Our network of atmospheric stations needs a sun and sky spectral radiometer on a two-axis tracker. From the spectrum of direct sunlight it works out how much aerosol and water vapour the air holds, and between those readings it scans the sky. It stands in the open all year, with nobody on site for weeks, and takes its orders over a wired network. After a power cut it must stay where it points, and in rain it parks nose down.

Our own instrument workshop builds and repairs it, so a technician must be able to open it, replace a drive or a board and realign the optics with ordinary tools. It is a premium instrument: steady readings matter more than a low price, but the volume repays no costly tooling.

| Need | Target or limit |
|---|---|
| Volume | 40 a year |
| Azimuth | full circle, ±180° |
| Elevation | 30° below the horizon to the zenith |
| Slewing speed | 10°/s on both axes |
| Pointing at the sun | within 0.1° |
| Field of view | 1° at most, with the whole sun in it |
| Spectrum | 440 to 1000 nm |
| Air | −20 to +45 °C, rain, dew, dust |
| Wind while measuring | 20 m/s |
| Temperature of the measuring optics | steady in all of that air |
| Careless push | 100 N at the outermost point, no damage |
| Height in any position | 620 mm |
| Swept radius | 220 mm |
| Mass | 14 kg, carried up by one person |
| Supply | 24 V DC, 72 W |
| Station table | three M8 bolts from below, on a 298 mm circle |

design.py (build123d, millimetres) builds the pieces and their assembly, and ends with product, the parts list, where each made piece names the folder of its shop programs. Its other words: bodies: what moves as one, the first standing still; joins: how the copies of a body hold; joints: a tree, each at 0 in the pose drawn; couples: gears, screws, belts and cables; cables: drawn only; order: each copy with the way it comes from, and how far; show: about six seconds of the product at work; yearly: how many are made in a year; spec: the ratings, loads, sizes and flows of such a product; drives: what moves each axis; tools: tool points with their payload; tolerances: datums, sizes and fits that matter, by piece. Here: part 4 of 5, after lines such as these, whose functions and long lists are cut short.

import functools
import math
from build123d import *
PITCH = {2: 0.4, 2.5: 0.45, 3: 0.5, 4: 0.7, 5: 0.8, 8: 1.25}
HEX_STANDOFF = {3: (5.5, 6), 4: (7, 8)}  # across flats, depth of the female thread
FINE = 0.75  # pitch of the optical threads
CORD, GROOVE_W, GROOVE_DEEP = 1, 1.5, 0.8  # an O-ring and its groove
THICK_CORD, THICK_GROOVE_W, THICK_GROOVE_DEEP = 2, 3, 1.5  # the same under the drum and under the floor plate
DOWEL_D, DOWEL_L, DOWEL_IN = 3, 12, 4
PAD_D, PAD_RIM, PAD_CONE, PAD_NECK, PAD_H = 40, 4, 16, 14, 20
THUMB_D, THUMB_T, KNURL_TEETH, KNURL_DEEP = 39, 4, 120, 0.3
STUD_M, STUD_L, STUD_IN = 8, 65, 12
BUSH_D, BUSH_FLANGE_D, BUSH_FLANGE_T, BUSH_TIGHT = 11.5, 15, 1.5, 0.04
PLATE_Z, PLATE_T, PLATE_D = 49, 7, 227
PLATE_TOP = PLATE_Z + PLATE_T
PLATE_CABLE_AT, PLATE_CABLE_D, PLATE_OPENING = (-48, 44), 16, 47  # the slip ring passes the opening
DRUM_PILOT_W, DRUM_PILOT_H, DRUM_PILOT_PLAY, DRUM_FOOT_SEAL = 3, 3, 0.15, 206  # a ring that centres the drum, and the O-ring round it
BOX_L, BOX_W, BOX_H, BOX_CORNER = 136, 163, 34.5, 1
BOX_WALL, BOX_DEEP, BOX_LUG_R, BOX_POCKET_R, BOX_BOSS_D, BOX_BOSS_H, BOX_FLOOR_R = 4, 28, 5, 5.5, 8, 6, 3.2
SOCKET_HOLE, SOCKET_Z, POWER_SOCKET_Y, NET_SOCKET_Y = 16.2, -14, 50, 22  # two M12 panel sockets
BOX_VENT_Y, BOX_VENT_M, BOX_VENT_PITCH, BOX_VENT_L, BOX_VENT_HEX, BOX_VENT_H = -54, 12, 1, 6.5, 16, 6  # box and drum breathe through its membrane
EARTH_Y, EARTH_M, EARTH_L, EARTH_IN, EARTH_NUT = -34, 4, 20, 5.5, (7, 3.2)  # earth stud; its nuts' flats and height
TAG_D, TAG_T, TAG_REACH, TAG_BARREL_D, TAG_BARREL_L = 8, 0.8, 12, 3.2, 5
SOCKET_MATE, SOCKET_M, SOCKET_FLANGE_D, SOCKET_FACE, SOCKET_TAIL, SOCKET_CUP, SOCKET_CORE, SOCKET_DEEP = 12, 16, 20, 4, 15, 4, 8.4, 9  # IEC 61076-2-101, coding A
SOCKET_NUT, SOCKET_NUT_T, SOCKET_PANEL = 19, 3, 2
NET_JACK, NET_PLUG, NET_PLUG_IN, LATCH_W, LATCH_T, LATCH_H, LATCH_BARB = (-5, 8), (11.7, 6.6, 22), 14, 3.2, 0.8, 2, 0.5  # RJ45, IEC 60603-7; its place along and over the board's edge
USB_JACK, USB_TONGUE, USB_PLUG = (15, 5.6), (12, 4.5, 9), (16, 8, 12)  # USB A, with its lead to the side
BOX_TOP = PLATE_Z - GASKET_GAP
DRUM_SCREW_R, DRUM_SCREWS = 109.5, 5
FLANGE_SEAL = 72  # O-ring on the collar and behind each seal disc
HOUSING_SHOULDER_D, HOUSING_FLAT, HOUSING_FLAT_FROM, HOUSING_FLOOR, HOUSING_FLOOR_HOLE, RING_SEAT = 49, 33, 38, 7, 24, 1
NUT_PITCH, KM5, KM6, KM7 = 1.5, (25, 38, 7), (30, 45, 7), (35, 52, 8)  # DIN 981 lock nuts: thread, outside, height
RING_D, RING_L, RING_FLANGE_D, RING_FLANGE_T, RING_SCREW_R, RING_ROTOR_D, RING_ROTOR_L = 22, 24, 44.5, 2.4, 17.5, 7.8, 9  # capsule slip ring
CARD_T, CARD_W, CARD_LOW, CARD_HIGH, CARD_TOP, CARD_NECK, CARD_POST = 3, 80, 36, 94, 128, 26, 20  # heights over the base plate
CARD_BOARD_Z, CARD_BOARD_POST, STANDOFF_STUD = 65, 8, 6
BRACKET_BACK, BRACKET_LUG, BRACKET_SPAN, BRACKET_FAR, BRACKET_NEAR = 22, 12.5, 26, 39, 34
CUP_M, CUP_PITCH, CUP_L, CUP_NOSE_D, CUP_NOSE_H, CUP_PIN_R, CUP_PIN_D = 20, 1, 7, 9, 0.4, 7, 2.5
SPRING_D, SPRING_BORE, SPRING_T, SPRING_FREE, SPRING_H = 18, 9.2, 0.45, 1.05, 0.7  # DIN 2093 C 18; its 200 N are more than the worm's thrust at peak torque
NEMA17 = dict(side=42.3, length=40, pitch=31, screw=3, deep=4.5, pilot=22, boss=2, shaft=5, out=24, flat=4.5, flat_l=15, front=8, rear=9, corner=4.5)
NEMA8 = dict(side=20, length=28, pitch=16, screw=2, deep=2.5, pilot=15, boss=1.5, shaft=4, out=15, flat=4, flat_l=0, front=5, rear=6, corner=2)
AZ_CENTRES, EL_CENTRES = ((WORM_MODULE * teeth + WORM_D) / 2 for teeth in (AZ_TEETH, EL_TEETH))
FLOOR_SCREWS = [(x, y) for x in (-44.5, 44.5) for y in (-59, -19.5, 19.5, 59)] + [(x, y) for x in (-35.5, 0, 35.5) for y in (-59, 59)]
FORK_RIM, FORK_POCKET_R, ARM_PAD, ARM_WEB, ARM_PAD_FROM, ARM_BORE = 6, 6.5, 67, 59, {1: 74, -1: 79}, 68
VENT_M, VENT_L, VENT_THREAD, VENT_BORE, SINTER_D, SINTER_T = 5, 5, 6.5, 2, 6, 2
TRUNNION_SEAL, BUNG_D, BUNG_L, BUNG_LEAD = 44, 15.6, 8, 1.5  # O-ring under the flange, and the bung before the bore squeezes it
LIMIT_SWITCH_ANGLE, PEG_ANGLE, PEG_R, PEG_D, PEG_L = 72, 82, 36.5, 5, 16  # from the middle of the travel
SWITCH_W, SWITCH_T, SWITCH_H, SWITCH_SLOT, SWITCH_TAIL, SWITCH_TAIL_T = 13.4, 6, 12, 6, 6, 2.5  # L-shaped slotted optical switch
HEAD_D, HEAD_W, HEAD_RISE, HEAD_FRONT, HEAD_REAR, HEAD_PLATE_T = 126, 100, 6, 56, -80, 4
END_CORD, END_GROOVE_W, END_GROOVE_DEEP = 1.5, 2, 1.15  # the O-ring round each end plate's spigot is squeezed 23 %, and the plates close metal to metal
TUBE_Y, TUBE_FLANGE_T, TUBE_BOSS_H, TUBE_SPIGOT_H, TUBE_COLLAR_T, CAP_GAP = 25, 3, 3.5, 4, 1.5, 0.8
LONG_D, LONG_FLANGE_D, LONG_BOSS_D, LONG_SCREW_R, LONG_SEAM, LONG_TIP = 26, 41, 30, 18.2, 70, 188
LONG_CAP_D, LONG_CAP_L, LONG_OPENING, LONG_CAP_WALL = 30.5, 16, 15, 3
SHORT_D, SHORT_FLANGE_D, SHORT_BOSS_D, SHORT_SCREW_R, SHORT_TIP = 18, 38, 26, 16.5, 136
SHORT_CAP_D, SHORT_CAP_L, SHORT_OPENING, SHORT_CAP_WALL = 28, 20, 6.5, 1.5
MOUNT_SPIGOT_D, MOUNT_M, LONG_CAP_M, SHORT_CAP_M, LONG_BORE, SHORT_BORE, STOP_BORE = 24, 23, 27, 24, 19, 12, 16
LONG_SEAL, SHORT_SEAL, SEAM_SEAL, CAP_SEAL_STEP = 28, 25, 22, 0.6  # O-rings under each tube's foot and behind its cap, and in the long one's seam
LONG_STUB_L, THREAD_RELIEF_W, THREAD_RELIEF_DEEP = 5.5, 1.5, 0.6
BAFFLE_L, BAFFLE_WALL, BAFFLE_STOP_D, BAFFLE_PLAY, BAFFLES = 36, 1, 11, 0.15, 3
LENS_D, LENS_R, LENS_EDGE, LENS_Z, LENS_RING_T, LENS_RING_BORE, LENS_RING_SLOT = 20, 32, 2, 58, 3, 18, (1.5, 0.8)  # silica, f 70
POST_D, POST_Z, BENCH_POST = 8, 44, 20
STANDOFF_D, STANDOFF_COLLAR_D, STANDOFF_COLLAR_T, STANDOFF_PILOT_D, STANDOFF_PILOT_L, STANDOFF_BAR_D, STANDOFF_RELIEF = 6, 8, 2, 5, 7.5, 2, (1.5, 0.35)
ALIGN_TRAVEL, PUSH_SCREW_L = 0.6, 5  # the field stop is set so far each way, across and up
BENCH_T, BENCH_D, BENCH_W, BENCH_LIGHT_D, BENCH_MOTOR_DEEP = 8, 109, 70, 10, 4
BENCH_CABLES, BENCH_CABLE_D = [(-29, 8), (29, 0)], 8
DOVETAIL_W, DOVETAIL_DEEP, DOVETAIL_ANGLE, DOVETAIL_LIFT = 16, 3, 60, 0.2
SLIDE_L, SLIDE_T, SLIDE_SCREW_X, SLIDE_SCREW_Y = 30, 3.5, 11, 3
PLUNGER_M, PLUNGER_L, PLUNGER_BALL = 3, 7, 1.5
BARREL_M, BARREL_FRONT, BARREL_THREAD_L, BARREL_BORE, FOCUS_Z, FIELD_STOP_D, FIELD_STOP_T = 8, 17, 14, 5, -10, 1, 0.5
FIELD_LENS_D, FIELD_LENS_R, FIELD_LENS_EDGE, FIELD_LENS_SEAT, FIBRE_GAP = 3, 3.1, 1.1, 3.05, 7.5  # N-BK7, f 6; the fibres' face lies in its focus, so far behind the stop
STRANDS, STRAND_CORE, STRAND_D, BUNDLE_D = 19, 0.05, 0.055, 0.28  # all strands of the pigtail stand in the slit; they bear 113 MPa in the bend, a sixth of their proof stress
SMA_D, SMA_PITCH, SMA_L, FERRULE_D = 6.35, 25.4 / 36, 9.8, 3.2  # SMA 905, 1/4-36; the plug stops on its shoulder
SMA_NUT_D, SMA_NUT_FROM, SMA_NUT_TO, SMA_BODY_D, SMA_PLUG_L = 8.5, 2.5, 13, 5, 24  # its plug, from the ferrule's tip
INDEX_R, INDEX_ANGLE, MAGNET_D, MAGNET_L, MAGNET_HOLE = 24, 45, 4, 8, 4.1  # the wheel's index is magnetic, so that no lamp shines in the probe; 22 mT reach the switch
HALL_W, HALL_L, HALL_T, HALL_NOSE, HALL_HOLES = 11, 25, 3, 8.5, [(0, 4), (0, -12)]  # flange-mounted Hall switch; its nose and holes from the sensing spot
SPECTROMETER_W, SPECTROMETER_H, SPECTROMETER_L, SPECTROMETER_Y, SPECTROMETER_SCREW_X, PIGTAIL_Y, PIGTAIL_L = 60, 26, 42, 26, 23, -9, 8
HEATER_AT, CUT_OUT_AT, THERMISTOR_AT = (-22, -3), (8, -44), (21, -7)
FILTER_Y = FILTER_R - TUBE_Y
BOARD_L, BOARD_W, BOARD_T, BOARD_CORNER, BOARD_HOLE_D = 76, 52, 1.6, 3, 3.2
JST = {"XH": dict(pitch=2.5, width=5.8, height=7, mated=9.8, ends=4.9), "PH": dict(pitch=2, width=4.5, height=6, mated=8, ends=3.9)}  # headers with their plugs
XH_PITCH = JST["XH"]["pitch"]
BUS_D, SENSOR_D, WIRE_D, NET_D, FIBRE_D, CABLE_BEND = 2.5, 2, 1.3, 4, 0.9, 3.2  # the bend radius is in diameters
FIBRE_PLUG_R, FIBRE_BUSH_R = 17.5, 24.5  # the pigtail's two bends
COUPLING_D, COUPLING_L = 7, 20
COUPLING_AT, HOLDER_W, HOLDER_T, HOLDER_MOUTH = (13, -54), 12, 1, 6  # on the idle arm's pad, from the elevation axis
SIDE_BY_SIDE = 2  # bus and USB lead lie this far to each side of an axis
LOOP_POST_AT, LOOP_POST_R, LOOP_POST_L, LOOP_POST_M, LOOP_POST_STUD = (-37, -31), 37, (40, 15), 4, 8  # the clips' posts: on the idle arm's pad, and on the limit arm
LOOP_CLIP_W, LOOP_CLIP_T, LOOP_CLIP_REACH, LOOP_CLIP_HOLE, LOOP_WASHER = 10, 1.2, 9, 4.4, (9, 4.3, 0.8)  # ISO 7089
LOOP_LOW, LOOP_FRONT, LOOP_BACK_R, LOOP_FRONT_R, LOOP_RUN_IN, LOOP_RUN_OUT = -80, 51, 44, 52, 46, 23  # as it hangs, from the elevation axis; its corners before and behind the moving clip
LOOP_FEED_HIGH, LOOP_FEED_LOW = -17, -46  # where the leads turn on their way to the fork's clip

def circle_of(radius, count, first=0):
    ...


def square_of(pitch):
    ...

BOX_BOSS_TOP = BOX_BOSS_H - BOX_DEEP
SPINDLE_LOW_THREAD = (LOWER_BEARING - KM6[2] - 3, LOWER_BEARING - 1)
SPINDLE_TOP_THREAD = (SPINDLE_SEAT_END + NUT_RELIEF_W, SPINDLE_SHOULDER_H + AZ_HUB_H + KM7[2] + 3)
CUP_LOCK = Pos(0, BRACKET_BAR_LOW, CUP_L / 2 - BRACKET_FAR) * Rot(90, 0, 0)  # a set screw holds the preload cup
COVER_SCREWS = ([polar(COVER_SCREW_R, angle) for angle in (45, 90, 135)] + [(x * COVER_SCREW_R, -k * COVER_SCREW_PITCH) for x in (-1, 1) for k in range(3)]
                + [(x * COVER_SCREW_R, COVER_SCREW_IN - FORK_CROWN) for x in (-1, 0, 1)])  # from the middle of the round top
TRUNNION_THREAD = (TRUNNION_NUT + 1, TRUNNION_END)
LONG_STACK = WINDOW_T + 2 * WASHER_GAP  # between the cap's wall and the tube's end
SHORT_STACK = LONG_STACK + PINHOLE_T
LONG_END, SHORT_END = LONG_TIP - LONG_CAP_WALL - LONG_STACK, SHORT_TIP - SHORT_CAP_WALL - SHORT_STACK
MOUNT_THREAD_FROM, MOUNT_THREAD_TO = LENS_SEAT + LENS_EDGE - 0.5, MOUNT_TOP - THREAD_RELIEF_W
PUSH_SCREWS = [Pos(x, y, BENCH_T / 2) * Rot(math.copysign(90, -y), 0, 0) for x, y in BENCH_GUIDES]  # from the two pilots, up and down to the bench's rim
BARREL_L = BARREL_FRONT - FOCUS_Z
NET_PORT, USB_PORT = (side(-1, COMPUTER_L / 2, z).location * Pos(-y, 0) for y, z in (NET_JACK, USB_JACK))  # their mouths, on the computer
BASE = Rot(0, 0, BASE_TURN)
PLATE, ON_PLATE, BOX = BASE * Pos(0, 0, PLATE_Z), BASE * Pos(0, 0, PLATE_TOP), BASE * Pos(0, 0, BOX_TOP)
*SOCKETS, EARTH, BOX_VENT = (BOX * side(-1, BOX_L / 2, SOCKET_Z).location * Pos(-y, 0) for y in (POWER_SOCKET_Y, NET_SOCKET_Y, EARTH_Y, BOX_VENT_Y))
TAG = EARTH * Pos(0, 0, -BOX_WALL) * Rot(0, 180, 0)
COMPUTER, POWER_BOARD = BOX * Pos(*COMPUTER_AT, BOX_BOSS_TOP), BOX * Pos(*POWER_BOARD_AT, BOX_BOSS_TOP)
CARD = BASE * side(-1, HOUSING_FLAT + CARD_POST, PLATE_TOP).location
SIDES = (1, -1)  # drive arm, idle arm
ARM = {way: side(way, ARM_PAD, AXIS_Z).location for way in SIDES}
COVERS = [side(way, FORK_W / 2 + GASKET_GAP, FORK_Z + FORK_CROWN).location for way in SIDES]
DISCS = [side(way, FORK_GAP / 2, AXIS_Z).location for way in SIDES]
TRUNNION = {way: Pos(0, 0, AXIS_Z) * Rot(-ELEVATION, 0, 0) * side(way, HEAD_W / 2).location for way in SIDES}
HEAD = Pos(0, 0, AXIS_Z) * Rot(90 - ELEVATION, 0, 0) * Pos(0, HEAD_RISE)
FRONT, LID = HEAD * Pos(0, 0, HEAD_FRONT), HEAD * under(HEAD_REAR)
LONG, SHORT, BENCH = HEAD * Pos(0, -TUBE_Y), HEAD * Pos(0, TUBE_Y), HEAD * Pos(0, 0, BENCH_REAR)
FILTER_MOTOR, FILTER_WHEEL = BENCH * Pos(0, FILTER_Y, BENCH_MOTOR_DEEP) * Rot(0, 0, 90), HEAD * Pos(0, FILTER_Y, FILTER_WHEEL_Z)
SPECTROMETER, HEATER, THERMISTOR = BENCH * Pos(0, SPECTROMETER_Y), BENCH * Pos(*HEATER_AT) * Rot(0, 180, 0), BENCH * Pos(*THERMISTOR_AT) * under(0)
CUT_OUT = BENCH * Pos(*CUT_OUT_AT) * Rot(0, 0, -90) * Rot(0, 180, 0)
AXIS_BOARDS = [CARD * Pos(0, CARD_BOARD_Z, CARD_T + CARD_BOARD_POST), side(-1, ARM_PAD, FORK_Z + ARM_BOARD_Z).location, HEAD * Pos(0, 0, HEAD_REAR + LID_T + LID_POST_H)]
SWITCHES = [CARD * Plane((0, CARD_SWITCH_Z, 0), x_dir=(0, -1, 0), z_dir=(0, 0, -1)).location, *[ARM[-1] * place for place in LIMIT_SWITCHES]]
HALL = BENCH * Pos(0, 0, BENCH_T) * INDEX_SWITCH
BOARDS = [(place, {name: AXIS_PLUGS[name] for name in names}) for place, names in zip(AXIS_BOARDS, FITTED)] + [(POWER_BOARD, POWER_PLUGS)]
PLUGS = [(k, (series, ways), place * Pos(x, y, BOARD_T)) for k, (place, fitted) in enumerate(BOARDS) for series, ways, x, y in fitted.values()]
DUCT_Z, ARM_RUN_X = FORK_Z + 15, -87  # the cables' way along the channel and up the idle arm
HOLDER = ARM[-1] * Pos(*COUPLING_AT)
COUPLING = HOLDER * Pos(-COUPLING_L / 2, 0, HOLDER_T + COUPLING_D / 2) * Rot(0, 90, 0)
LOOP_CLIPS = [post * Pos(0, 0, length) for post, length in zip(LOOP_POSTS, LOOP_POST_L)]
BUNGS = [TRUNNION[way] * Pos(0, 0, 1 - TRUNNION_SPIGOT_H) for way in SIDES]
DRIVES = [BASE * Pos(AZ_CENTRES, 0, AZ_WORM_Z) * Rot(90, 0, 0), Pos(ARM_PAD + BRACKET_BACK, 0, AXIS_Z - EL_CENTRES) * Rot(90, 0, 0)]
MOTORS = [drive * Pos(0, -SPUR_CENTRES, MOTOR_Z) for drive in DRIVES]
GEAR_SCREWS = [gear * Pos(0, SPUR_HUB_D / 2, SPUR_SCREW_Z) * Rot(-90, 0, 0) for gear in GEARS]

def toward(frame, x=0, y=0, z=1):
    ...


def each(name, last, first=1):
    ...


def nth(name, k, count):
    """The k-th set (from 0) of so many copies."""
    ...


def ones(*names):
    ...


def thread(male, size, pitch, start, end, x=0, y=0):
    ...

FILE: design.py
def made(name, material, finish, **more):
    return {name: {"folder": name.lower().replace(" ", "_"), "material": material, "finish": finish, **more}}


def bought(names, what, material=None, finish=None, grams=None, **more):
    entry = {"bought": what, **{k: v for k, v in (("material", material), ("finish", finish), ("grams", grams)) if v}, **more}
    return {name: entry for name in names.split(", ")}


def stainless(names, what):
    return bought(names, what, "stainless steel 304", "stainless steel")


def standoffs(names, length, stud, metal, grams, size=3):
    flats, deep = HEX_STANDOFF[size]
    return bought(names, f"male-female hexagon standoff M{size} x {length} + {stud}, {flats} across flats, {metal}", metal, metal, grams,
                  threads=[thread(True, size, PITCH[size], 0, -stud), thread(False, size, PITCH[size], length, length - deep)])


def lock_nut(name, code, sizes, grams):
    return bought(name, f"slotted lock nut DIN 981 {code}, M{sizes[0]} x 1.5", "steel", "blackened steel", grams, threads=[thread(False, sizes[0], NUT_PITCH, 0, sizes[2])])


def stepper(name, what, motor, grams, shaft_grams):
    holes = [thread(False, motor["screw"], PITCH[motor["screw"]], 0, -motor["deep"], x, y) for x, y in square_of(motor["pitch"])]
    return bought(name, what, "laminated steel and aluminium", "black paint", grams, threads=holes) | bought(name + " shaft", what, "stainless steel 303", "ground steel", shaft_grams)


def bearing(name, what, outer_grams, inner_grams):
    return bought(name + " outer ring", what, "bearing steel", "ground steel", outer_grams) | bought(name + " inner ring", what, "bearing steel", "ground steel", inner_grams)


def socket(name, what):
    return (bought(name, what, "brass, nickel plated", "nickel", 18, threads=[thread(True, SOCKET_M, 1.5, -SOCKET_TAIL, 0), thread(False, SOCKET_MATE, 1, SOCKET_FACE - SOCKET_DEEP, SOCKET_FACE)])
            | bought(name + " insert", what, "pa66", "black plastic", 2) | bought(name + " contacts", what, "brass, gold plated", "gold", 0.8)
            | bought(name + " nut", what, "brass, nickel plated", "nickel", 2.8, threads=[thread(False, SOCKET_M, 1.5, -SOCKET_PANEL - SOCKET_NUT_T, -SOCKET_PANEL)]))


AL, STAINLESS, BRASS, RUBBER = "aluminium 6061-T6", "stainless steel 303", "brass C360", "rubber EPDM"
WHITE, BLACK, MATT_BLACK, CLEAR_ANODISED = "#ecebe7 paint", "black anodised", "#141414 paint", "aluminium"
PLUNGER = f"ball plunger M{PLUNGER_M} x {PLUNGER_L}, slot, stainless, strong spring, 5 to 7 N, stroke 0.4"

PLUG_NAMES = {("XH", 2): "Two-way plug", ("XH", 3): "Three-way plug", ("XH", 4): "Four-way plug", ("XH", 5): "Five-way plug", ("XH", 6): "Six-way plug", ("PH", 2): "Small two-way plug"}

PIECES = {}
for entry in (
    *[made(name, AL, WHITE) for name in ("Base plate", "Finned box", "Collar", "Fork", "Floor plate", "Side cover", "Probe shell", "Front plate", "Rear lid")],
    made("Drum", "aluminium A356", WHITE),
    made("Lens mount", AL, WHITE, inside=MATT_BLACK, threads=[thread(False, MOUNT_M, FINE, MOUNT_THREAD_FROM, MOUNT_THREAD_TO)]),
    made("Long tube", AL, WHITE, inside=MATT_BLACK,
         threads=[thread(True, MOUNT_M, FINE, -LONG_STUB_L, -THREAD_RELIEF_W), thread(True, LONG_CAP_M, FINE, LONG_TIP - LONG_CAP_L - LONG_SEAM + THREAD_RELIEF_W, LONG_END - LONG_SEAM)]),
    made("Short tube", AL, WHITE, inside=MATT_BLACK, threads=[thread(True, SHORT_CAP_M, FINE, SHORT_TIP - SHORT_CAP_L - HEAD_FRONT + THREAD_RELIEF_W, SHORT_END - HEAD_FRONT)]),
    made("Long cap", AL, WHITE, threads=[thread(False, LONG_CAP_M, FINE, -LONG_CAP_L, -LONG_CAP_WALL - LONG_STACK)]),
    made("Short cap", AL, WHITE, threads=[thread(False, SHORT_CAP_M, FINE, -SHORT_CAP_L, -SHORT_CAP_WALL - SHORT_STACK)]),
    made("Lens ring", AL, BLACK, threads=[thread(True, MOUNT_M, FINE, 0, LENS_RING_T)]),
    made("Dovetail slide", AL, BLACK, threads=[thread(False, BARREL_M, FINE, -SLIDE_T, DOVETAIL_DEEP - DOVETAIL_LIFT)]),
    made("Fibre barrel", BRASS, "blackened brass",
         threads=[thread(True, BARREL_M, FINE, BARREL_L - BARREL_THREAD_L, BARREL_L), thread(True, SMA_D, SMA_PITCH, -FIBRE_GAP - SMA_L, -FIBRE_GAP - THREAD_RELIEF_W)]),
    made("Lens sleeve", BRASS, "blackened brass"),
    made("Worm bracket", AL, CLEAR_ANODISED, threads=[thread(False, CUP_M, CUP_PITCH, -BRACKET_FAR, CUP_L - BRACKET_FAR)]),
    made("Preload cup", BRASS, "brass", threads=[thread(True, CUP_M, CUP_PITCH, -CUP_L, -SPRING_H)]),
    made("Breather pin", BRASS, "brass", threads=[thread(True, VENT_M, PITCH[VENT_M], THREAD_RELIEF_W, VENT_L)]),
    *[made(name, AL, BLACK) for name in ("Seal disc", "Baffle", "Optical bench", "Filter wheel", "Limit arm")],
    *[made(name, AL, CLEAR_ANODISED) for name in ("Azimuth housing", "Bearing cap", "Drive carrier", "Idle carrier")],
    made("Foot pad", STAINLESS, "polished stainless steel", threads=[thread(False, STUD_M, PITCH[STUD_M], 0, PAD_H)]),
    made("Thumbwheel", STAINLESS, "polished stainless steel", threads=[thread(False, STUD_M, PITCH[STUD_M], 0, THUMB_T)]),
    made("Foot bush", STAINLESS, "stainless steel", threads=[thread(False, STUD_M, PITCH[STUD_M], -BUSH_FLANGE_T, PLATE_T)]),
    made("Spindle", STAINLESS, "stainless steel", threads=[thread(True, KM6[0], NUT_PITCH, *SPINDLE_LOW_THREAD), thread(True, KM7[0], NUT_PITCH, *SPINDLE_TOP_THREAD)]),
    made("Trunnion", STAINLESS, "stainless steel", threads=[thread(True, KM5[0], NUT_PITCH, *TRUNNION_THREAD)]),
    made("Bench standoff", STAINLESS, "stainless steel",
         threads=[thread(True, 3, PITCH[3], -STANDOFF_STUD, -STANDOFF_RELIEF[0]), thread(False, 3, PITCH[3], BENCH_POST, BENCH_POST + STANDOFF_PILOT_L)]),
    *[made(name, STAINLESS, "stainless steel") for name in ("Motor spur gear", "Bearing spacer", "Inner spacer")],
    made("Seal sleeve", "stainless steel 420", "ground steel"),
    *[made(name, "phosphor bronze", "bronze") for name in ("Azimuth wheel", "Elevation wheel")],
    *[made(name, "alloy steel 42CrMo4", "bright steel", folder="worm") for name in ("Azimuth worm", "Elevation worm")],  # from bar tempered to 30 HRC; they run in grease
    made("Worm spur gear", BRASS, "brass"),
    *[made(name, "stainless steel 304", "stainless steel") for name in ("Home flag", "Mesh shim")],
    made("Board plate", "aluminium 5052-H32", CLEAR_ANODISED),
    made("Pinhole disc", "aluminium 5052-H32", BLACK),
    *[made(name, RUBBER, "black rubber") for name in ("Box gasket", "Cover gasket", "Window washer")],
    *[made(name, "foam", "black foam") for name in ("Arch liner", "Side liner", "Lid liner")],
    *[made(name, "FR4", "green") for name in ("Axis board", "Power board")],
    stainless("Level screw, Switch screw, Filter stepper screw, Tube screw", "ISO4762 M2x6"),
    stainless("Cover screw", "ISO4762 M2x8"),
    stainless("Computer screw", "ISO4762 M2.5x6"),
    stainless("Slide pull screw", "ISO4762 M2.5x10"),
    stainless("Board screw, Sensor screw, Thermistor screw", "ISO4762 M3x6"),
    stainless("Plate screw, Stepper screw, Heater screw, Bench screw, Index switch screw", "ISO4762 M3x8"),
    stainless("Probe screw", "ISO4762 M3x10"),
    stainless("Spectrometer screw", "ISO4762 M3x12"),
    stainless("Disc screw", "ISO4762 M3x16"),  # sealing screws; the O-ring under each head isn't drawn
    stainless("Box screw", "ISO4762 M4x35"),  # sealing screws too
    stainless("Slip ring screw", "ISO4762 M4x8"),
    stainless("Drum screw, Loop screw", "ISO4762 M4x10"),
    stainless("Trunnion screw, Carrier screw", "ISO4762 M4x12"),
    stainless("Bracket screw", "ISO4762 M4x16"),
    stainless("Collar screw", "ISO4762 M4x20"),
    stainless("Housing bolt", "ISO4762 M5x12"),
    stainless("Fork bolt", "ISO4762 M5x16"),
    stainless("Floor screw", "ISO10642 M2x8"),
    stainless("Bearing cap screw", "ISO10642 M3x8"),
    stainless("Wheel set screw", "ISO4026 M3x4"),
    stainless("Gear set screw", "ISO4026 M3x5"),
    stainless("Bench push screw", f"ISO4026 M3x{PUSH_SCREW_L}"),
    stainless("Slide push screw", f"ISO4026 M2.5x{PUSH_SCREW_L}"),
    stainless("Slide set screw", "ISO4026 M3x6"),
    stainless("Cup set screw", "ISO4026 M3x8"),  # its nylon tip, which spares the cup's thread, isn't drawn
    stainless("Levelling stud", f"ROD M{STUD_M}x{STUD_L}"),
    stainless("Foot nut", f"ISO4032 M{STUD_M}"),
    stainless("Earth stud", f"ROD M{EARTH_M}x{EARTH_L}"),
    stainless("Earth nut", f"ISO4032 M{EARTH_M}"),
    stainless("Focus nut", f"ISO4035 M{BARREL_M}x{FINE}"),
    stainless("Housing dowel, Bracket dowel, Collar dowel, Fork dowel, Trunnion dowel", f"ISO2338 {DOWEL_D}x{DOWEL_L}"),
    stainless("Stop peg", f"ISO2338 {PEG_D}x{PEG_L}"),
    standoffs("Plate standoff", CARD_POST, STANDOFF_STUD, "brass", 4.5),
    standoffs("Board standoff", CARD_BOARD_POST, CARD_T, "brass", 1.6),
    standoffs("Fixed loop post", LOOP_POST_L[0], LOOP_POST_STUD, "brass", 14.4, LOOP_POST_M),
    standoffs("Moving loop post", LOOP_POST_L[1], LOOP_POST_STUD, "brass", 5.4, LOOP_POST_M),
    bought("Loop clip", "nylon P-clip 4 mm, 10 wide, M4, black", "pa6", "black plastic", 0.55, flexible=True),
    stainless("Loop washer", f"ISO7089 M{LOOP_POST_M}"),
    bought("Bench washer", "large washer ISO7093 M3, 9 x 0.8, stainless", "stainless steel 304", "stainless steel", 0.35),
    bought("Gib plunger", PLUNGER, "stainless steel 303", "stainless steel", 0.29, threads=[thread(True, PLUNGER_M, PITCH[PLUNGER_M], -PLUNGER_L, 0)]),
    bought("Gib plunger ball", PLUNGER, "hardened steel", "ground steel", 0.014),
    bought("Disc spring", f"disc spring DIN 2093 C 18, {SPRING_D} x {SPRING_BORE} x {SPRING_T}, {SPRING_FREE} high when free, 200 N", "spring steel", "blackened spring steel", 0.66, flexible=True),
    lock_nut("Trunnion nut", "KM5", KM5, 25), lock_nut("Preload nut", "KM6", KM6, 43), lock_nut("Wheel nut", "KM7", KM7, 53),
    bought("Key", "parallel key DIN6885 A 4 x 4 x 10, steel C45", "steel C45", "bright steel", 1.2),
    bought("Circlip", "bore circlip DIN 472 42 x 1.75, groove 44.5 x 1.85", "spring steel", "blackened spring steel", 5.4, flexible=True),
    bought("Wave washer", "wave spring washer 36.5 x 41.5 x 0.5, three waves, for a 42 mm bore, 3 high when free, 60 N at 1.5", "spring steel", "bright steel", 1.2, flexible=True),
    bearing("Azimuth", "angular contact ball bearing 7006, 30 x 55 x 13, sealed, ground for pairing with a light preload", 78, 36),
    bearing("Elevation", "deep groove ball bearing 6905-2RS, 25 x 42 x 9", 28, 14),
    bought("Worm outer ring, Worm inner ring", "BEARING 626"),
    stepper("Stepper", "NEMA stepper motor 17, 42 x 40, D shaft 5, 0.42 N m, 1.7 A", NEMA17, 276, 4),
    stepper("Filter stepper", "NEMA stepper motor 8, 20 x 28, round shaft 4, 0.016 N m, 0.2 A", NEMA8, 58, 2),
    bought("Drum seal", "rotary shaft seal 70 x 90 x 10, type AS, nbr", "rubber", "black rubber", 57),  # greased between its dust lip and its sprung lip
    bought("Trunnion seal", "rotary shaft seal 50 x 62 x 5, type A, nbr", "rubber", "black rubber", 10),
    *[bought(name, f"ORING {bore}x{CORD}", RUBBER, "black rubber")
      for name, bore in (("Long tube seal", LONG_SEAL), ("Short tube seal", SHORT_SEAL), ("Seam seal", SEAM_SEAL), ("Probe seal", TRUNNION_SEAL), ("Flange seal", FLANGE_SEAL))],
    bought("Drum gasket", f"ORING {DRUM_FOOT_SEAL}x{THICK_CORD}", RUBBER, "black rubber"),
    bought("Floor gasket", f"O-ring 110 x {THICK_CORD}, EPDM, laid in an oblong groove", RUBBER, "black rubber", 1.3),
    bought("Probe gasket", f"O-ring 110 x {END_CORD}, EPDM, stretched 2 % into an oblong groove", RUBBER, "black rubber", 0.7),
    bought("Box vent", f"membrane vent M{BOX_VENT_M} x {BOX_VENT_PITCH}, ePTFE, IP67, 450 ml/min at 70 mbar", "pa66", "grey plastic", 1.6, threads=[thread(True, BOX_VENT_M, BOX_VENT_PITCH, -BOX_VENT_L, 0)]),
    bought("Breather filter", f"sintered bronze filter disc {SINTER_D} x {SINTER_T}, 80 um", "sintered bronze", "bronze", 0.3),
    bought("Trunnion bung", "bung 15.6 x 8, for a 14 mm hole", "silicone", "grey rubber", 1.8),
    bought("Cable bung", "split sealing insert 15.6 x 8, for a 14 mm hole and two 2.5 mm cables", "silicone", "grey rubber", 1.7),
    bought("Slip ring", "capsule slip ring 22 mm, 12 circuits of 2 A, with a USB pair", "ABS and gold contacts", "black plastic", 24),
    bought("Slip ring rotor", "capsule slip ring 22 mm, 12 circuits of 2 A, with a USB pair", "ABS and gold contacts", "black plastic", 4),
    bought("Rotor sleeve", "silicone hose 7.6 x 14.2, 7 long", "silicone", "grey rubber", 1),
    bought("Grommet", "push-in cable grommet for an 8 mm hole, 5 bore, 8 long", "silicone", "grey rubber", 0.4),
    bought("Plate grommet", "split push-in cable grommet for a 16 mm hole, 13 bore, 7 long", "silicone", "grey rubber", 0.8),
    bought("Optical switch", "slotted optical switch, L-shaped, 6 mm slot, 5 to 24 V, with lead", "PBT", "black plastic", 3),
    bought("Index switch", f"Hall sensor in a flange case {HALL_L} x {HALL_W} x {HALL_T}, 3.8 to 24 V, open drain, switches at 6 mT, with lead", "PBT", "black plastic", 2),
    bought("Index magnet", f"MAGNET {MAGNET_D}x{MAGNET_L}", finish="nickel"),  # N42, its south pole toward the switch
    bought("Level case", "circular bubble level 15 mm with a three-hole flange", "brass, nickel plated", "nickel", 14),
    bought("Level vial", "circular bubble level 15 mm with a three-hole flange", "glass", "clear glass", 1.5),
    socket("Supply socket", "circular connector M12 A, 5 pins, panel, front mount, 60 V, 4 A"),
    socket("Network socket", "circular connector M12 A, 8 pins, panel, front mount, 30 V, 2 A"),
    *[bought(name, f"JST XH header with keyed plug, {ways} ways, 3 A", "pa66", "white plastic", 0.25 * ways) for (series, ways), name in PLUG_NAMES.items() if series == "XH"],
    bought(PLUG_NAMES["PH", 2], "JST PH header with keyed plug, 2 ways, 2 A", "pa66", "white plastic", 0.25),
    bought("Earth tag", f"crimp ring terminal M{EARTH_M}, bare, 0.5-1.5 mm2", "copper, tinned", "tin", 0.6),
    bought("Network plug", "RJ45 crimp plug, category 5e", "PC", "clear plastic", 1.5),
    bought("USB plug", "USB A plug, right-angled, to solder", "PVC and steel", "black plastic", 4),
    bought("Lead coupling", "in-line cable coupling 7 x 20, screened, 4 poles, 30 V, 1 A", "pa66", "black plastic", 2),
    bought("Coupling clip", "self-adhesive cable clip for 7 mm, 12 x 12", "pa66", "white plastic", 0.3, flexible=True),
    bought("Computer", "single-board computer 85 x 56, 5 V 5 W, gigabit Ethernet and USB", "FR4", "green", 46),
    bought("Thermal pad", "thermal pad 15 x 15 x 1.5", "silicone", "grey rubber", 0.9),
    bought("Window", "fused silica window 22 x 2, coated", "glass", "clear glass", 1.7),
    bought("Lens", "singlet lens 20 mm, plano-convex, f 70 mm, fused silica", "glass", "clear glass", 2),
    bought("Field lens", f"singlet lens {FIELD_LENS_D} mm, plano-convex, f 6 mm, N-BK7, coated", "glass", "clear glass", 0.023),
    bought("Dense filter", "neutral density filter 12.5 x 2, 0.1 %", "glass", "dark grey glass", 0.6),
    bought("Light filter", "neutral density filter 12.5 x 2, 0.3 %", "glass", "dark grey glass", 0.6),
    bought("Spectrometer", f"miniature CCD spectrometer 400 to 1060 nm, USB 5 V 1.5 W, with a pigtail: a bundle of {STRANDS} silica fibres of {STRAND_CORE * 1000:g}/{STRAND_D * 1000:g} um, "
           f"{BUNDLE_D} mm round at its plug and in one row along the {STRANDS * STRAND_D:.0f} mm slit, for a lasting bend radius of 17 mm", "aluminium", "dark blue paint", 110,
           threads=[thread(False, 3, PITCH[3], 0, -6, x, y) for x, y in circle_of(SPECTROMETER_SCREW_X, 2)]),
    bought("Fibre plug", f"SMA 905 plug on the pigtail, with the bundle's {BUNDLE_D} mm face in its ferrule", "stainless steel 303", "stainless steel", 4,
           threads=[thread(False, SMA_D, SMA_PITCH, -SMA_L, -SMA_NUT_FROM)]),
    bought("Sun sensor", "quadrant photodiode module with amplifier, 5 V", "FR4", "green", 7),
    bought("Heater", "heating resistor TO-220, 47 ohm, 24 V 12 W", "ceramic", "black plastic", 2),
    bought("Thermostat", "bimetal thermal cut-out TO-220, normally closed, opens at 70 C, 48 V 0.5 A", "PPS-GF40", "black plastic", 1.7),
    bought("Thermistor", "NTC thermistor 10k in a ring lug", "brass", "tin", 0.6),
    bought("Desiccant", "molecular sieve 4A desiccant pack 6 g, self-adhesive", "paper", "white plastic", 6),
):
    PIECES |= entry

PLUG_COPIES = [(k, f"{PLUG_NAMES[kind]}-{sum(other == kind for _, other, _ in PLUGS[:i + 1])}") for i, (k, kind, _) in enumerate(PLUGS)]
BOARD_COPIES = each("Axis board", 3) + ["Power board-1"]


def board_plugs(k):
    return [name for board_k, name in PLUG_COPIES if board_k == k]


def board_set(k):
    return [BOARD_COPIES[k], *board_plugs(k), *nth("Board screw", k, 4)]


def switch_set(k):
    return [f"Optical switch-{k + 1}", *nth("Switch screw", k, 2)]


def loop_set(k):
    return [("Fixed loop post-1", "Moving loop post-1")[k], *[f"Loop {name}-{k + 1}" for name in ("clip", "washer", "screw")]]


def drive_bodies(k, axis):
    return {f"{axis} worm": [f"{axis.capitalize()} worm-1", *nth("Worm inner ring", k, 2), f"Worm spur gear-{k + 1}", f"Gear set screw-{k + 1}"],
            f"{axis} rotor": [f"Stepper shaft-{k + 1}", f"Motor spur gear-{k + 1}", f"Gear set screw-{k + 3}"]}


# The feet, worm brackets, preload cups, optical bench, dovetail slide and fibre barrel are set once, and stand here as parts of their bodies
BODIES = {
    "base": ["Base plate-1"],
    "fork": [*ones("Spindle", "Preload nut", "Key", "Azimuth wheel", "Home flag", "Wheel nut", "Slip ring rotor", "Rotor sleeve", "Collar", "Collar dowel", "Fork", "Fork dowel", "Breather pin",
                   "Breather filter", "Inner spacer", "Seal sleeve", "Lead coupling", "Coupling clip", "Floor gasket", "Floor plate", "Drive carrier", "Idle carrier", "Circlip", "Wave washer"),
             *each("Azimuth inner ring", 2), *each("Collar screw", 4), *each("Fork bolt", 6), *each("Floor screw", len(FLOOR_SCREWS)), *each("Side cover", 2), *each("Cover gasket", 2),
             *each("Cover screw", 2 * len(COVER_SCREWS)), *each("Seal disc", 2), *each("Trunnion seal", 2), *each("Disc screw", 8), *each("Carrier screw", 8), *each("Elevation outer ring", 2),
             *each("Stop peg", 2), *switch_set(1), *switch_set(2), *board_set(1), "Worm bracket-2", *nth("Bracket screw", 1, 2), *nth("Bracket dowel", 1, 2), *nth("Worm outer ring", 1, 2),
             "Disc spring-2", "Preload cup-2", "Cup set screw-2", *each("Flange seal", 3), "Stepper-2", *nth("Stepper screw", 1, 4), *loop_set(0)],
    "probe": [*ones("Probe shell", "Front plate", "Rear lid", "Elevation wheel", "Limit arm", "Lens mount", "Lens", "Lens ring", "Long tube", "Long cap", "Seam seal", "Short tube",
                    "Pinhole disc", "Short cap", "Fibre plug", "Sun sensor", "Optical bench", "Filter stepper", "Dovetail slide", "Fibre barrel", "Focus nut", "Spectrometer",
                    "Heater", "Thermostat", "Thermistor", "Thermistor screw", "Lid liner", "Trunnion bung", "Cable bung", "Slide pull screw", "Slide push screw", "Field lens", "Lens sleeve", "Index switch"),
              *each("Desiccant", 2), *each("Bench washer", 4), *each("Bench push screw", 2), *each("Gib plunger", 2), *each("Gib plunger ball", 2),
              *each("Long tube seal", 2), *each("Short tube seal", 2), *each("Probe seal", 2), *each("Heater screw", 2),
              *each("Trunnion", 2), *each("Trunnion screw", 8), *each("Trunnion dowel", 2), *each("Elevation inner ring", 2), *each("Key", 3, 2), *each("Trunnion nut", 2),
              *each("Probe gasket", 2), *each("Probe screw", 8), *each("Baffle", BAFFLES), *each("Window", 2), *each("Window washer", 4), *each("Tube screw", 6), *each("Sensor screw", 2),
              *each("Bench standoff", 4), *each("Bench screw", 4), *each("Filter stepper screw", 4), *each("Slide set screw", 2), *each("Spectrometer screw", 2), *each("Arch liner", 2),
              *each("Side liner", 2), *each("Grommet", 2), *each("Index switch screw", 2), *loop_set(1), *board_set(2)],
    "filter wheel": ones("Filter stepper shaft", "Filter wheel", "Dense filter", "Light filter", "Index magnet", "Wheel set screw"),
    **drive_bodies(0, "azimuth"), **drive_bodies(1, "elevation"),
}

# The lock nuts, and every screw but those that set the optics, go in with medium threadlocker, which isn't listed as a join
JOINS = [
    *[[bush, "Base plate-1", "press"] for bush in each("Foot bush", 3)],
    *[[pin, seat, "press"] for pin, seat in (("Housing dowel-1", "Base plate-1"), ("Collar dowel-1", "Spindle-1"), ("Fork dowel-1", "Collar-1"))],
    *[[pin, "Azimuth housing-1", "press"] for pin in nth("Bracket dowel", 0, 2)], *[[pin, "Fork-1", "press"] for pin in nth("Bracket dowel", 1, 2)],
    *[[pin, "Probe shell-1", "press"] for pin in each("Trunnion dowel", 2)], *[[peg, "Idle carrier-1", "press"] for peg in each("Stop peg", 2)],
    *[[ring, "Spindle-1", "press"] for ring in each("Azimuth inner ring", 2)],
    *[[ring, worm_copy, "press"] for k, worm_copy in enumerate(ones("Azimuth worm", "Elevation worm")) for ring in nth("Worm inner ring", k, 2)],
    *[[f"Elevation inner ring-{k}", f"Trunnion-{k}", "press"] for k in (1, 2)], *[[f"Trunnion seal-{k}", f"Seal disc-{k}", "press"] for k in (1, 2)],
    ["Seal sleeve-1", "Collar-1", "press"], ["Breather filter-1", "Breather pin-1", "press"], ["Network plug-1", "Computer-1", "snap"], ["USB plug-1", "Computer-1", "press"],
    ["Drum seal-1", "Drum-1", "press"], ["Rotor sleeve-1", "Spindle-1", "press"], ["Rotor sleeve-1", "Slip ring rotor-1", "press"],
    *[[grommet, "Optical bench-1", "press"] for grommet in each("Grommet", 2)], ["Plate grommet-1", "Base plate-1", "press"],
    ["Coupling clip-1", "Fork-1", "glue"], ["Lead coupling-1", "Coupling clip-1", "clamp"], ["Trunnion bung-1", "Trunnion-1", "press"], ["Cable bung-1", "Trunnion-2", "press"],
    ["Lid liner-1", "Rear lid-1", "glue"],
    ["Thermal pad-1", "Finned box-1", "glue"],  # it clings by its own tack
    *[[pad, "Probe shell-1", "glue"] for pad in each("Arch liner", 2) + each("Side liner", 2) + each("Desiccant", 2)],
    *[[glass, "Filter wheel-1", "glue"] for glass in ones("Dense filter", "Light filter")], ["Index magnet-1", "Filter wheel-1", "glue"], ["Lens sleeve-1", "Fibre barrel-1", "glue"],
    *[[f"{name} socket insert-1", f"{name} socket-1", "glue"] for name in ("Supply", "Network")],  # potted, as sold
    *[[name, BOARD_COPIES[k], "solder"] for k, name in PLUG_COPIES],
]


def put(names, frame=Location(), travel=30, way=(0, 0, 1)):
    """One step: the copies come from the frame's +z, or from another of its ways."""
    return {"put": [names] if isinstance(names, str) else names, "from": toward(frame, *way), "travel": travel}


def group(name, first, *steps):
    return {"group": name, "steps": [{"put": [first] if isinstance(first, str) else first}, *steps]}


def rings(name, k):
    return [f"{name} outer ring-{k}", f"{name} inner ring-{k}"]


BACK, WORLD = (0, 0, -1), Location()


def board_steps(k):
    place = (AXIS_BOARDS + [POWER_BOARD])[k]
    return [group(f"board {k + 1}", BOARD_COPIES[k], put(board_plugs(k), place, 12)), put(f"@board {k + 1}", place, 50), put(nth("Board screw", k, 4), place, 50)]


def switch_steps(k):
    return [put(f"Optical switch-{k + 1}", SWITCHES[k], 40), put(nth("Switch screw", k, 2), SWITCHES[k], 40)]


def dowel_step(k):
    return put(nth("Bracket dowel", k, 2), DRIVES[k], 60, (1, 0, 0))


def drive_steps(k, axis, way_in, *then):
    drive, n = DRIVES[k], k + 1
    return [
        group(f"{axis} drive", f"Worm bracket-{n}",
              group(f"{axis} worm", f"{axis.capitalize()} worm-1", put(rings("Worm", 2 * n - 1), drive, 10, BACK), put(rings("Worm", 2 * n), drive, 30)),
              put(f"@{axis} worm", drive, 100, BACK), put(f"Disc spring-{n}", drive, 10, BACK), put(f"Preload cup-{n}", drive, 10, BACK), put(f"Cup set screw-{n}", drive * CUP_LOCK, 10),
              put([f"Stepper-{n}", f"Stepper shaft-{n}"], drive, 100, BACK), put(nth("Stepper screw", k, 4), drive),
              put(f"Worm spur gear-{n}", drive), put(f"Gear set screw-{n}", GEAR_SCREWS[k], 8), put(f"Motor spur gear-{n}", drive), put(f"Gear set screw-{n + 2}", GEAR_SCREWS[k + 2], 8)),
        {"put": [f"@{axis} drive"], "path": [toward(drive, *move) for move in way_in]},
        *then, put(nth("Bracket screw", k, 2), drive, 60, (1, 0, 0))]


def trunnion_steps(k, bung, carrier):
    arm, n = ARM[SIDES[k]], k + 1
    return [group(f"trunnion {n}", f"Trunnion-{n}", put(bung, arm, 15, BACK)), put(f"@trunnion {n}", arm, 60),
            put(f"Trunnion dowel-{n}", arm, 70), put(nth("Trunnion screw", k, 4), arm, 70), put(f"Trunnion seal-{n}", arm, 60),
            put(carrier, arm, 50), put(nth("Carrier screw", k, 4), arm, 50)]


ORDER = [
    {"put": ["Base plate-1"]}, put(each("Foot bush", 3), way=BACK),
    *[step for k in (1, 2, 3) for step in (group(f"foot {k}", f"Foot pad-{k}", put(f"Levelling stud-{k}"), put(f"Thumbwheel-{k}", travel=60), put(f"Foot nut-{k}", travel=60)), put(f"@foot {k}", way=BACK))],
    put(ones("Level case", "Level vial")), put(each("Level screw", 3)),
    # the inner rings are warmed and slid on, and the nut is tightened, with the spindle in the open
    group("azimuth unit", "Azimuth housing-1",
          group("spindle", "Spindle-1", put(rings("Azimuth", 2), travel=100, way=BACK), put("Inner spacer-1", travel=90, way=BACK), put("Bearing spacer-1", travel=90, way=BACK),
                put(rings("Azimuth", 1), travel=50, way=BACK), put("Preload nut-1", travel=40, way=BACK)),
          put("@spindle", travel=100), put("Bearing cap-1", travel=50), put(each("Bearing cap screw", 4), travel=60), put("Key-1", way=(1, 0, 0))),
    put("Housing dowel-1"), put("@azimuth unit"), put(each("Housing bolt", 6), travel=150),
    group("slip ring", ones("Slip ring", "Slip ring rotor"), put("Rotor sleeve-1")), put("@slip ring", way=BACK), put(each("Slip ring screw", 3), way=BACK),
    group("box", "Finned box-1", *[put(ones(name, name + " insert", name + " contacts"), place) for name, place in zip(("Supply socket", "Network socket"), SOCKETS)],
          {"put": ones("Supply socket nut", "Network socket nut"), "path": [toward(BOX, 17, 0, 0), [0, 0, 40]]}, put(ones("Box vent", "Earth stud"), EARTH), put("Earth nut-2", EARTH), put("Earth nut-3", EARTH),
          *[{"put": [name], "path": [toward(TAG, 0, 0, 8), [0, 0, 40]]} for name in ("Earth tag-1", "Earth nut-1")], put("Thermal pad-1"), put("Computer-1"), put(each("Computer screw", 4)),
          *[{"put": [name], "path": [toward(BOX, -out, 0, 0), [0, 0, 40]]} for name, out in (("USB plug-1", USB_TONGUE[2] + 1), ("Network plug-1", NET_PLUG_IN + 1))], *board_steps(3), put("Box gasket-1")),
    put("@box", travel=60, way=BACK), put(each("Box screw", 6), travel=45, way=BACK),
    put("Azimuth wheel-1", travel=50), put("Home flag-1"), put("Wheel nut-1"), dowel_step(0), put("Mesh shim-1", DRIVES[0], 60, (1, 0, 0)), *drive_steps(0, "azimuth", [(120, 0, 0)]),
    put(each("Plate standoff", 4), CARD, 90), group("board plate", "Board plate-1", *switch_steps(0), put(each("Board standoff", 4), CARD)), put("@board plate", CARD, 80), put(each("Plate screw", 4), CARD, 70),
    *board_steps(0), put("Plate grommet-1", travel=20), put("Drum gasket-1", travel=150), group("drum", "Drum-1", put("Drum seal-1", travel=160, way=BACK)), put("@drum", travel=150), put(each("Drum screw", DRUM_SCREWS), travel=160),
    put("Collar dowel-1"), group("collar", "Collar-1", put("Seal sleeve-1", way=BACK)), put("@collar"), put(each("Collar screw", 4)), put("Fork dowel-1"), put("Flange seal-3"),
    group("fork", "Fork-1", group("breather", "Breather pin-1", put("Breather filter-1", travel=10, way=BACK)), put("@breather", way=BACK)), put("@fork"), put(each("Fork bolt", 6), travel=200),
    put("Floor gasket-1", travel=180), put("Floor plate-1", travel=180), put(each("Floor screw", len(FLOOR_SCREWS)), travel=190),
    *[step for k in (0, 1) for step in (group(f"disc {k + 1}", f"Seal disc-{k + 1}", put(f"Flange seal-{k + 1}", DISCS[k])),
                                        {"put": [f"@disc {k + 1}"], "path": [toward(DISCS[k], 0, 0, -10), [0, 0, 110]]}, put(nth("Disc screw", k, 4), DISCS[k], 50))],
    group("shell", "Probe shell-1", put(each("Arch liner", 2), HEAD, 130), put(each("Side liner", 2), HEAD, 130), put("Probe seal-1", ARM[1]), put("Probe seal-2", ARM[-1])),
    put("@shell", travel=140),
    *trunnion_steps(0, "Trunnion bung-1", "Drive carrier-1"), put(rings("Elevation", 1), ARM[1], 50), put("Circlip-1", ARM[1], 50),
    {"put": ["Key-2"], "path": [toward(TRUNNION[1], 4, 0, 0), toward(TRUNNION[1], 0, 0, 30)]}, put("Elevation wheel-1", ARM[1], 40), put("Trunnion nut-1", ARM[1]),
    *drive_steps(1, "elevation", [(0, -3.5, 0), (60, 0, 0)], dowel_step(1)),
    *trunnion_steps(1, "Cable bung-1", "Idle carrier-1"), put("Wave washer-1", ARM[-1], 50), put(rings("Elevation", 2), ARM[-1], 50), put(each("Stop peg", 2), ARM[-1], 40), *switch_steps(1), *switch_steps(2),
    {"put": ["Key-3"], "path": [toward(TRUNNION[-1], 4, 0, 0), toward(TRUNNION[-1], 0, 0, 30)]}, put("Limit arm-1", ARM[-1], 40), put("Trunnion nut-2", ARM[-1]), *board_steps(1),
    put("Coupling clip-1", HOLDER), {"put": ["Lead coupling-1"], "path": [toward(HOLDER, COUPLING_L, 0, 0), toward(HOLDER, 0, 0, 40)]},
    *[put(list(pair), ARM[-1], 50) for pair in zip(loop_set(0), loop_set(1))],
    group("optics", "Front plate-1", put(ones("Long tube seal", "Short tube seal"), HEAD), put(ones("Lens mount", "Short tube"), HEAD), put(each("Tube screw", 6), HEAD, 100), put("Lens-1", HEAD), put("Lens ring-1", HEAD),
          group("long tube", "Long tube-1", put("Seam seal-1", HEAD, 10, BACK)), put("@long tube", HEAD),
          *[put(baffle, HEAD, 120) for baffle in each("Baffle", BAFFLES)], put(["Long tube seal-2", "Short tube seal-2"], HEAD), put(["Window washer-1", "Window washer-3"], HEAD), put("Pinhole disc-1", HEAD),
          put(each("Window", 2), HEAD), put(["Window washer-2", "Window washer-4"], HEAD), put(ones("Long cap", "Short cap"), HEAD),
          put("Sun sensor-1", HEAD, way=BACK), put(each("Sensor screw", 2), HEAD, way=BACK), put(each("Bench standoff", 4), HEAD, way=BACK),
          group("bench", "Optical bench-1", put(each("Grommet", 2), HEAD), put("Dovetail slide-1", HEAD, 60, (1, 0, 0)), put(ones("Slide pull screw", "Slide push screw"), HEAD, way=(1, 0, 0)),
                *[put([f"Gib plunger-{k}", f"Gib plunger ball-{k}"], HEAD, way=BACK) for k in (1, 2)], put(each("Slide set screw", 2), HEAD, way=BACK),
                group("barrel", "Fibre barrel-1", put("Field lens-1", HEAD, 20, BACK), put("Lens sleeve-1", HEAD, 20, BACK), put("Focus nut-1", HEAD)), put("@barrel", HEAD, way=BACK),
                put(ones("Filter stepper", "Filter stepper shaft"), HEAD, 50, BACK), put(each("Filter stepper screw", 4), HEAD), put(ones("Heater", "Thermostat", "Thermistor"), HEAD, 40, BACK),
                put([*each("Heater screw", 2), "Thermistor screw-1"], HEAD, 40, BACK), put(ones("Spectrometer", "Fibre plug"), HEAD, 40, BACK), put(each("Spectrometer screw", 2), HEAD),
                put("Index switch-1", HEAD), put(each("Index switch screw", 2), HEAD),
                group("filter wheel", "Filter wheel-1", put(ones("Dense filter", "Light filter", "Index magnet"), HEAD)), put("@filter wheel", HEAD), put("Wheel set screw-1", HEAD, 60, (0, -1, 0))),
          put("@bench", HEAD, way=BACK), put(each("Bench washer", 4), HEAD, 80, BACK), put(each("Bench screw", 4), HEAD, 80, BACK),
          *[put(f"Bench push screw-{k + 1}", BENCH * place, 15) for k, place in enumerate(PUSH_SCREWS)], put("Probe gasket-1", HEAD, 110, BACK)),
    # lens, field stop and sun sensor all stand on the front plate: they are focused and aligned on a collimator before it goes in
    put("@optics", HEAD, 110), put(each("Probe screw", 4), HEAD), put(each("Desiccant", 2), HEAD, 60, BACK),
    group("lid", "Rear lid-1", put("Probe gasket-2", HEAD), put("Lid liner-1", HEAD), *board_steps(2)), put("@lid", LID, 40), put(each("Probe screw", 8, 5), LID),
    *[step for k in (0, 1) for step in (put(f"Cover gasket-{k + 1}", COVERS[k], 40), put(f"Side cover-{k + 1}", COVERS[k], 40), put(nth("Cover screw", k, len(COVER_SCREWS)), COVERS[k], 50))],
]


def via(body, frame, *corners):
    """Corners (x, y, z) of a cable; a fourth number is a bend radius of that corner's own."""
    return [(body, (frame * Pos(x, y, z)).position, *radius) for x, y, z, *radius in corners]

def plug(k, name, rise=8.6, aside=0):
    """Where a lead leaves its plug on the k-th board, and its first corner."""
    place, fitted = BOARDS[k]
    series, _, x, y = fitted[name]
    return via(("base", "fork", "probe", "base")[k], place * Pos(aside, 0), *[(x, y, BOARD_T + JST[series]["mated"] + z) for z in (0, rise)])


def cable(d, colour, *runs):
    """Straight from corner to corner, and bent round each; a bend that leads to another body ends on that body."""
    corners = [corner for run in runs for corner in run]
    ways = [(b[1] - a[1]).normalized() for a, b in zip(corners, corners[1:])]
    through = [(*corners[0], ways[0])]
    for (body, here, *radius), (onto, *_), before, after in zip(corners[1:], corners[2:], ways, ways[1:]):
        back = max([CABLE_BEND * d, *radius]) * math.tan(math.radians(before.get_angle(after) / 2))
        ends = [(body, here - before * back, before), (onto, here + after * back, after)] if back > 0.2 else [(body, here, after)]
        through += [end for end in ends if (end[1] - through[-1][1]).length > d / 2]
    through.append((*corners[-1], ways[-1]))
    return {"d": d, "finish": colour + " rubber", "through": [[body, [round(v, 2) for v in at], [round(v, 4) for v in way]] for body, at, way in through]}


SOCKET_END, RING_FOOT = SOCKET_TAIL + SOCKET_CUP - BOX_L / 2, PLATE_TOP + RING_SEAT - RING_FLANGE_T
BOX_HIGH, BOX_LOW, RING_END = -2, 1.5 - BOX_DEEP, RING_FOOT - RING_L - BOX_TOP  # heights in the box
ROTOR_TOP, DRUM_RUN_Z = RING_FOOT + RING_FLANGE_T + RING_ROTOR_L, 80
FIBRE_TURN_Z = FOCUS_Z - FIBRE_GAP - SMA_PLUG_L - FIBRE_PLUG_R
MOTOR_LEAD = [(0, -NEMA17["side"] / 2 - out, NEMA17["rear"] / 2 - NEMA17["length"]) for out in (0, 18)]
MOTOR_LEADS = [via(body, motor, *MOTOR_LEAD[::-1]) for body, motor in zip(("base", "fork"), MOTORS)]


def up_the_spindle(y):
    return via("fork", WORLD, (0, y, ROTOR_TOP), (0, y, DUCT_Z), (ARM_RUN_X, y, DUCT_Z))


def round_the_loop(layer, low, y):
    """Up the idle arm from low, back through the fork's clip, round the loop to the limit arm's clip, and into the trunnion; layer 0 or 1 of the two leads."""
    x, lift = LOOP_POST_AT[0] - LOOP_CLIP_REACH, LOOP_CLIP_T + (layer + 0.5) * BUS_D
    out, high = LOOP_POST_L[0] + lift, LOOP_FEED_HIGH + layer * BUS_D
    feed = out - 2 * (CABLE_BEND + layer) * BUS_D
    return (via("fork", ARM[-1], (x, low, feed), (x, high, feed), (x, high, out), (x, LOOP_LOW, out, LOOP_BACK_R), (LOOP_FRONT, LOOP_LOW, out, LOOP_FRONT_R))
            + via("fork", LOOP_CLIPS[1], (-LOOP_CLIP_REACH, -LOOP_RUN_IN, lift, LOOP_FRONT_R)) + via("probe", LOOP_CLIPS[1], (-LOOP_CLIP_REACH, LOOP_RUN_OUT, lift))
            + via("probe", TRUNNION[-1], (-y, 0, ARM_PAD - HEAD_W / 2 + out)) + via("probe", BUNGS[1], (-y, 0, BUNG_L + 5)))


def to220_lead(place, way, *corners):
    """One of its two leads, on through corners (out from its screw, height)."""
    return via("probe", place, *[(way * XH_PITCH / 2, -out, z) for out, z in ((12.25, 2.5), *corners)])


def limit_lead(k, way):
    return via("fork", SWITCHES[k], (way * SWITCH_W / 2, 0, 3), (way * 16, 0, 3))


# Rails: 24 V, 3 A comes in at the supply socket; on the power board it passes a 3 A fuse, a reverse diode, a surge diode that clamps at 45 V,
#   and a 100 V transistor that a precision reference shuts off at 27 V (26.4 to 27.5, hot or cold): over a supply that is 10 % high,
#   and under what the converters (28 V) and drivers (29 V) bear.
#   The socket's middle pin goes to the earth stud, which also takes the station's earth lead outside.
#   5 V, 2 A from the power board's converter feeds the computer, and by USB the spectrometer (0.3 A).
#   Each bus cable carries 24 V, 0 V, an RS-485 pair and the enable line; each axis board makes its own 5 V, 0.5 A.
# Drum board (bus 0.6 A): azimuth stepper on its driver, 1.2 A a phase; home switch on input a.
# Arm board (bus 1.2 A, by the slip ring): elevation stepper on its driver, 1 A a phase; limit switches on inputs a and b.
# Probe board (bus 0.7 A, from the arm board): filter stepper on its driver, 0.2 A a phase; Hall index switch on input a;
#   heater, 0.5 A, on its transistor and in series with its cut-out, holds the bench at 35 C (50 C in hot weather);
#   thermistor and the sun sensor's four quadrants on analogue inputs.
# The worms lock themselves, so there are no brakes. There is no stop button: the power board's watchdog lets go of the
#   enable line, which switches all three drivers off, when the computer falls silent or the host sends a stop.
# The slip ring comes out through the box with its leads, once the bus plug and the USB coupling in the idle arm are parted.
# The cable ties, and the spare length that lets the box and the rear lid be drawn back aren't drawn
CABLES = [
    cable(BUS_D, "red", via("base", BOX, (SOCKET_END, POWER_SOCKET_Y, SOCKET_Z), (-40, POWER_SOCKET_Y, SOCKET_Z), (-28, 40, BOX_HIGH)), plug(3, "supply")[::-1]),
    cable(WIRE_D, "green", via("base", BOX, (SOCKET_END, POWER_SOCKET_Y, SOCKET_Z), (-43, POWER_SOCKET_Y, SOCKET_Z), (-43, 42, -24), (-52, -8, -24)),
          via("base", TAG, *[(TAG_REACH + out, 0, TAG_BARREL_D / 2) for out in (4, 0)])),
    cable(NET_D, "blue", via("base", BOX, (SOCKET_END, NET_SOCKET_Y, SOCKET_Z), (-36, NET_SOCKET_Y, SOCKET_Z), (-36, 2, SOCKET_Z), (-51.5, -16, SOCKET_Z)),
          via("base", COMPUTER * NET_PORT, *[(0, 0, NET_PLUG[2] - NET_PLUG_IN + out) for out in (13, 0)])),
    cable(BUS_D, "grey", plug(3, "computer"), via("base", COMPUTER, (28, 24, BOX_HIGH - BOX_BOSS_TOP), (28, 24, BOARD_T + 8.5))),
    cable(BUS_D, "grey", plug(3, "fork"), via("base", BOX, (24, 6, BOX_HIGH), (24, 6, BOX_LOW), (3, 1, BOX_LOW), (3, 1, RING_END))),
    cable(BUS_D, "black", via("base", COMPUTER * USB_PORT, *[(-USB_PLUG[0] / 2 - out, 0, USB_PLUG[2] / 2) for out in (0, 9)]), via("base", BOX, (-22, -3, BOX_LOW), (-3, -1, BOX_LOW), (-3, -1, RING_END))),
    cable(BUS_D, "grey", plug(3, "drum"), via("base", BOX, (*PLATE_CABLE_AT, BOX_HIGH)), via("base", BASE, (*PLATE_CABLE_AT, DRUM_RUN_Z), (-85, 30, DRUM_RUN_Z)), plug(0, "bus in")[::-1]),
    cable(BUS_D, "black", plug(0, "motor"), via("base", BASE, (-85, -12, DRUM_RUN_Z), (-40, -55, DRUM_RUN_Z), (AZ_CENTRES, -55, DRUM_RUN_Z)), MOTOR_LEADS[0]),
    cable(SENSOR_D, "black", via("base", SWITCHES[0], (0, -SWITCH_T / 2, 3), (0, -24, 3), (0, -24, -39)), plug(0, "switch a", 16.6)[::-1]),
    cable(BUS_D, "grey", up_the_spindle(SIDE_BY_SIDE), plug(1, "bus in")[::-1]),
    cable(BUS_D, "black", up_the_spindle(-SIDE_BY_SIDE), via("fork", HOLDER, (-11, -52, 20), (23, -21, 20)), via("fork", COUPLING, (0, 0, COUPLING_L + 13), (0, 0, -13)),
          round_the_loop(1, COUPLING_AT[1], -SIDE_BY_SIDE), via("probe", HEAD, (-22, -HEAD_RISE, SIDE_BY_SIDE), (-22, SPECTROMETER_Y - SPECTROMETER_H / 2, SIDE_BY_SIDE))),
    cable(BUS_D, "grey", plug(1, "bus out"), round_the_loop(0, LOOP_FEED_LOW, SIDE_BY_SIDE),
          via("probe", HEAD, (-29, -HEAD_RISE, -SIDE_BY_SIDE), (-29, -HEAD_RISE, -48.5)), plug(2, "bus in")[::-1]),
    cable(BUS_D, "black", plug(1, "motor"), via("fork", WORLD, (ARM_RUN_X, -10, DUCT_Z), (ARM_PAD, -10, DUCT_Z)), MOTOR_LEADS[1]),
    cable(SENSOR_D, "black", limit_lead(1, 1), via("fork", ARM[-1], (-47, -95, 28)), plug(1, "switch b", 16.6)[::-1]),
    cable(SENSOR_D, "black", limit_lead(2, -1), via("fork", ARM[-1], (47, -100, 20)), plug(1, "switch a")[::-1]),
    cable(SENSOR_D, "black", via("probe", FILTER_MOTOR, *[(0, -NEMA8["side"] / 2 - out, NEMA8["rear"] / 2 - NEMA8["length"]) for out in (0, 10)]), via("probe", HEAD, (20, FILTER_Y, -48.5)), plug(2, "motor")[::-1]),
    cable(WIRE_D, "red", to220_lead(HEATER, 1, (21, 2.5), (21, 36)), plug(2, "heater", 4, -XH_PITCH / 2)[::-1]),
    cable(WIRE_D, "red", to220_lead(HEATER, -1, (HEATER_AT[1] - CUT_OUT_AT[1] - XH_PITCH / 2, 2.5)), to220_lead(CUT_OUT, 1)),
    cable(WIRE_D, "black", to220_lead(CUT_OUT, -1, (21, 2.5), (21, 36)), plug(2, "heater", 4, XH_PITCH / 2)[::-1]),
    cable(SENSOR_D, "white", via("probe", THERMISTOR, (0, 9.5, 1.5), (0, 18, 1.5), (0, 18, 36)), plug(2, "thermistor", 6)[::-1]),
    cable(SENSOR_D, "black", via("probe", HALL, *[(x, HALL_NOSE - HALL_L - out, HALL_T / 2) for x, out in ((0, 0), (0, 7), (13, 7))]),
          via("probe", BENCH, (*BENCH_CABLES[1], BENCH_T + 9), (*BENCH_CABLES[1], -30)), plug(2, "switch a")[::-1]),
    cable(SENSOR_D, "grey", via("probe", HEAD, (-19, TUBE_Y, POST_Z - 1), (-29, TUBE_Y, POST_Z - 1)), via("probe", BENCH, (*BENCH_CABLES[0], BENCH_T + 6), (*BENCH_CABLES[0], -30)), plug(2, "sun")[::-1]),
    cable(FIBRE_D, "yellow", via("probe", HEAD, (0, -TUBE_Y, FIBRE_TURN_Z + FIBRE_PLUG_R), (0, -TUBE_Y, FIBRE_TURN_Z, FIBRE_PLUG_R), (0, SPECTROMETER_Y + PIGTAIL_Y, FIBRE_TURN_Z, FIBRE_BUSH_R)),
          via("probe", SPECTROMETER, (0, PIGTAIL_Y, -SPECTROMETER_L - PIGTAIL_L))),
]

product = {
    "name": "Sun and sky spectral radiometer on a two-axis tracker",
    "yearly": 40,
    "pieces": PIECES,
    "bodies": BODIES,
    "joins": JOINS,
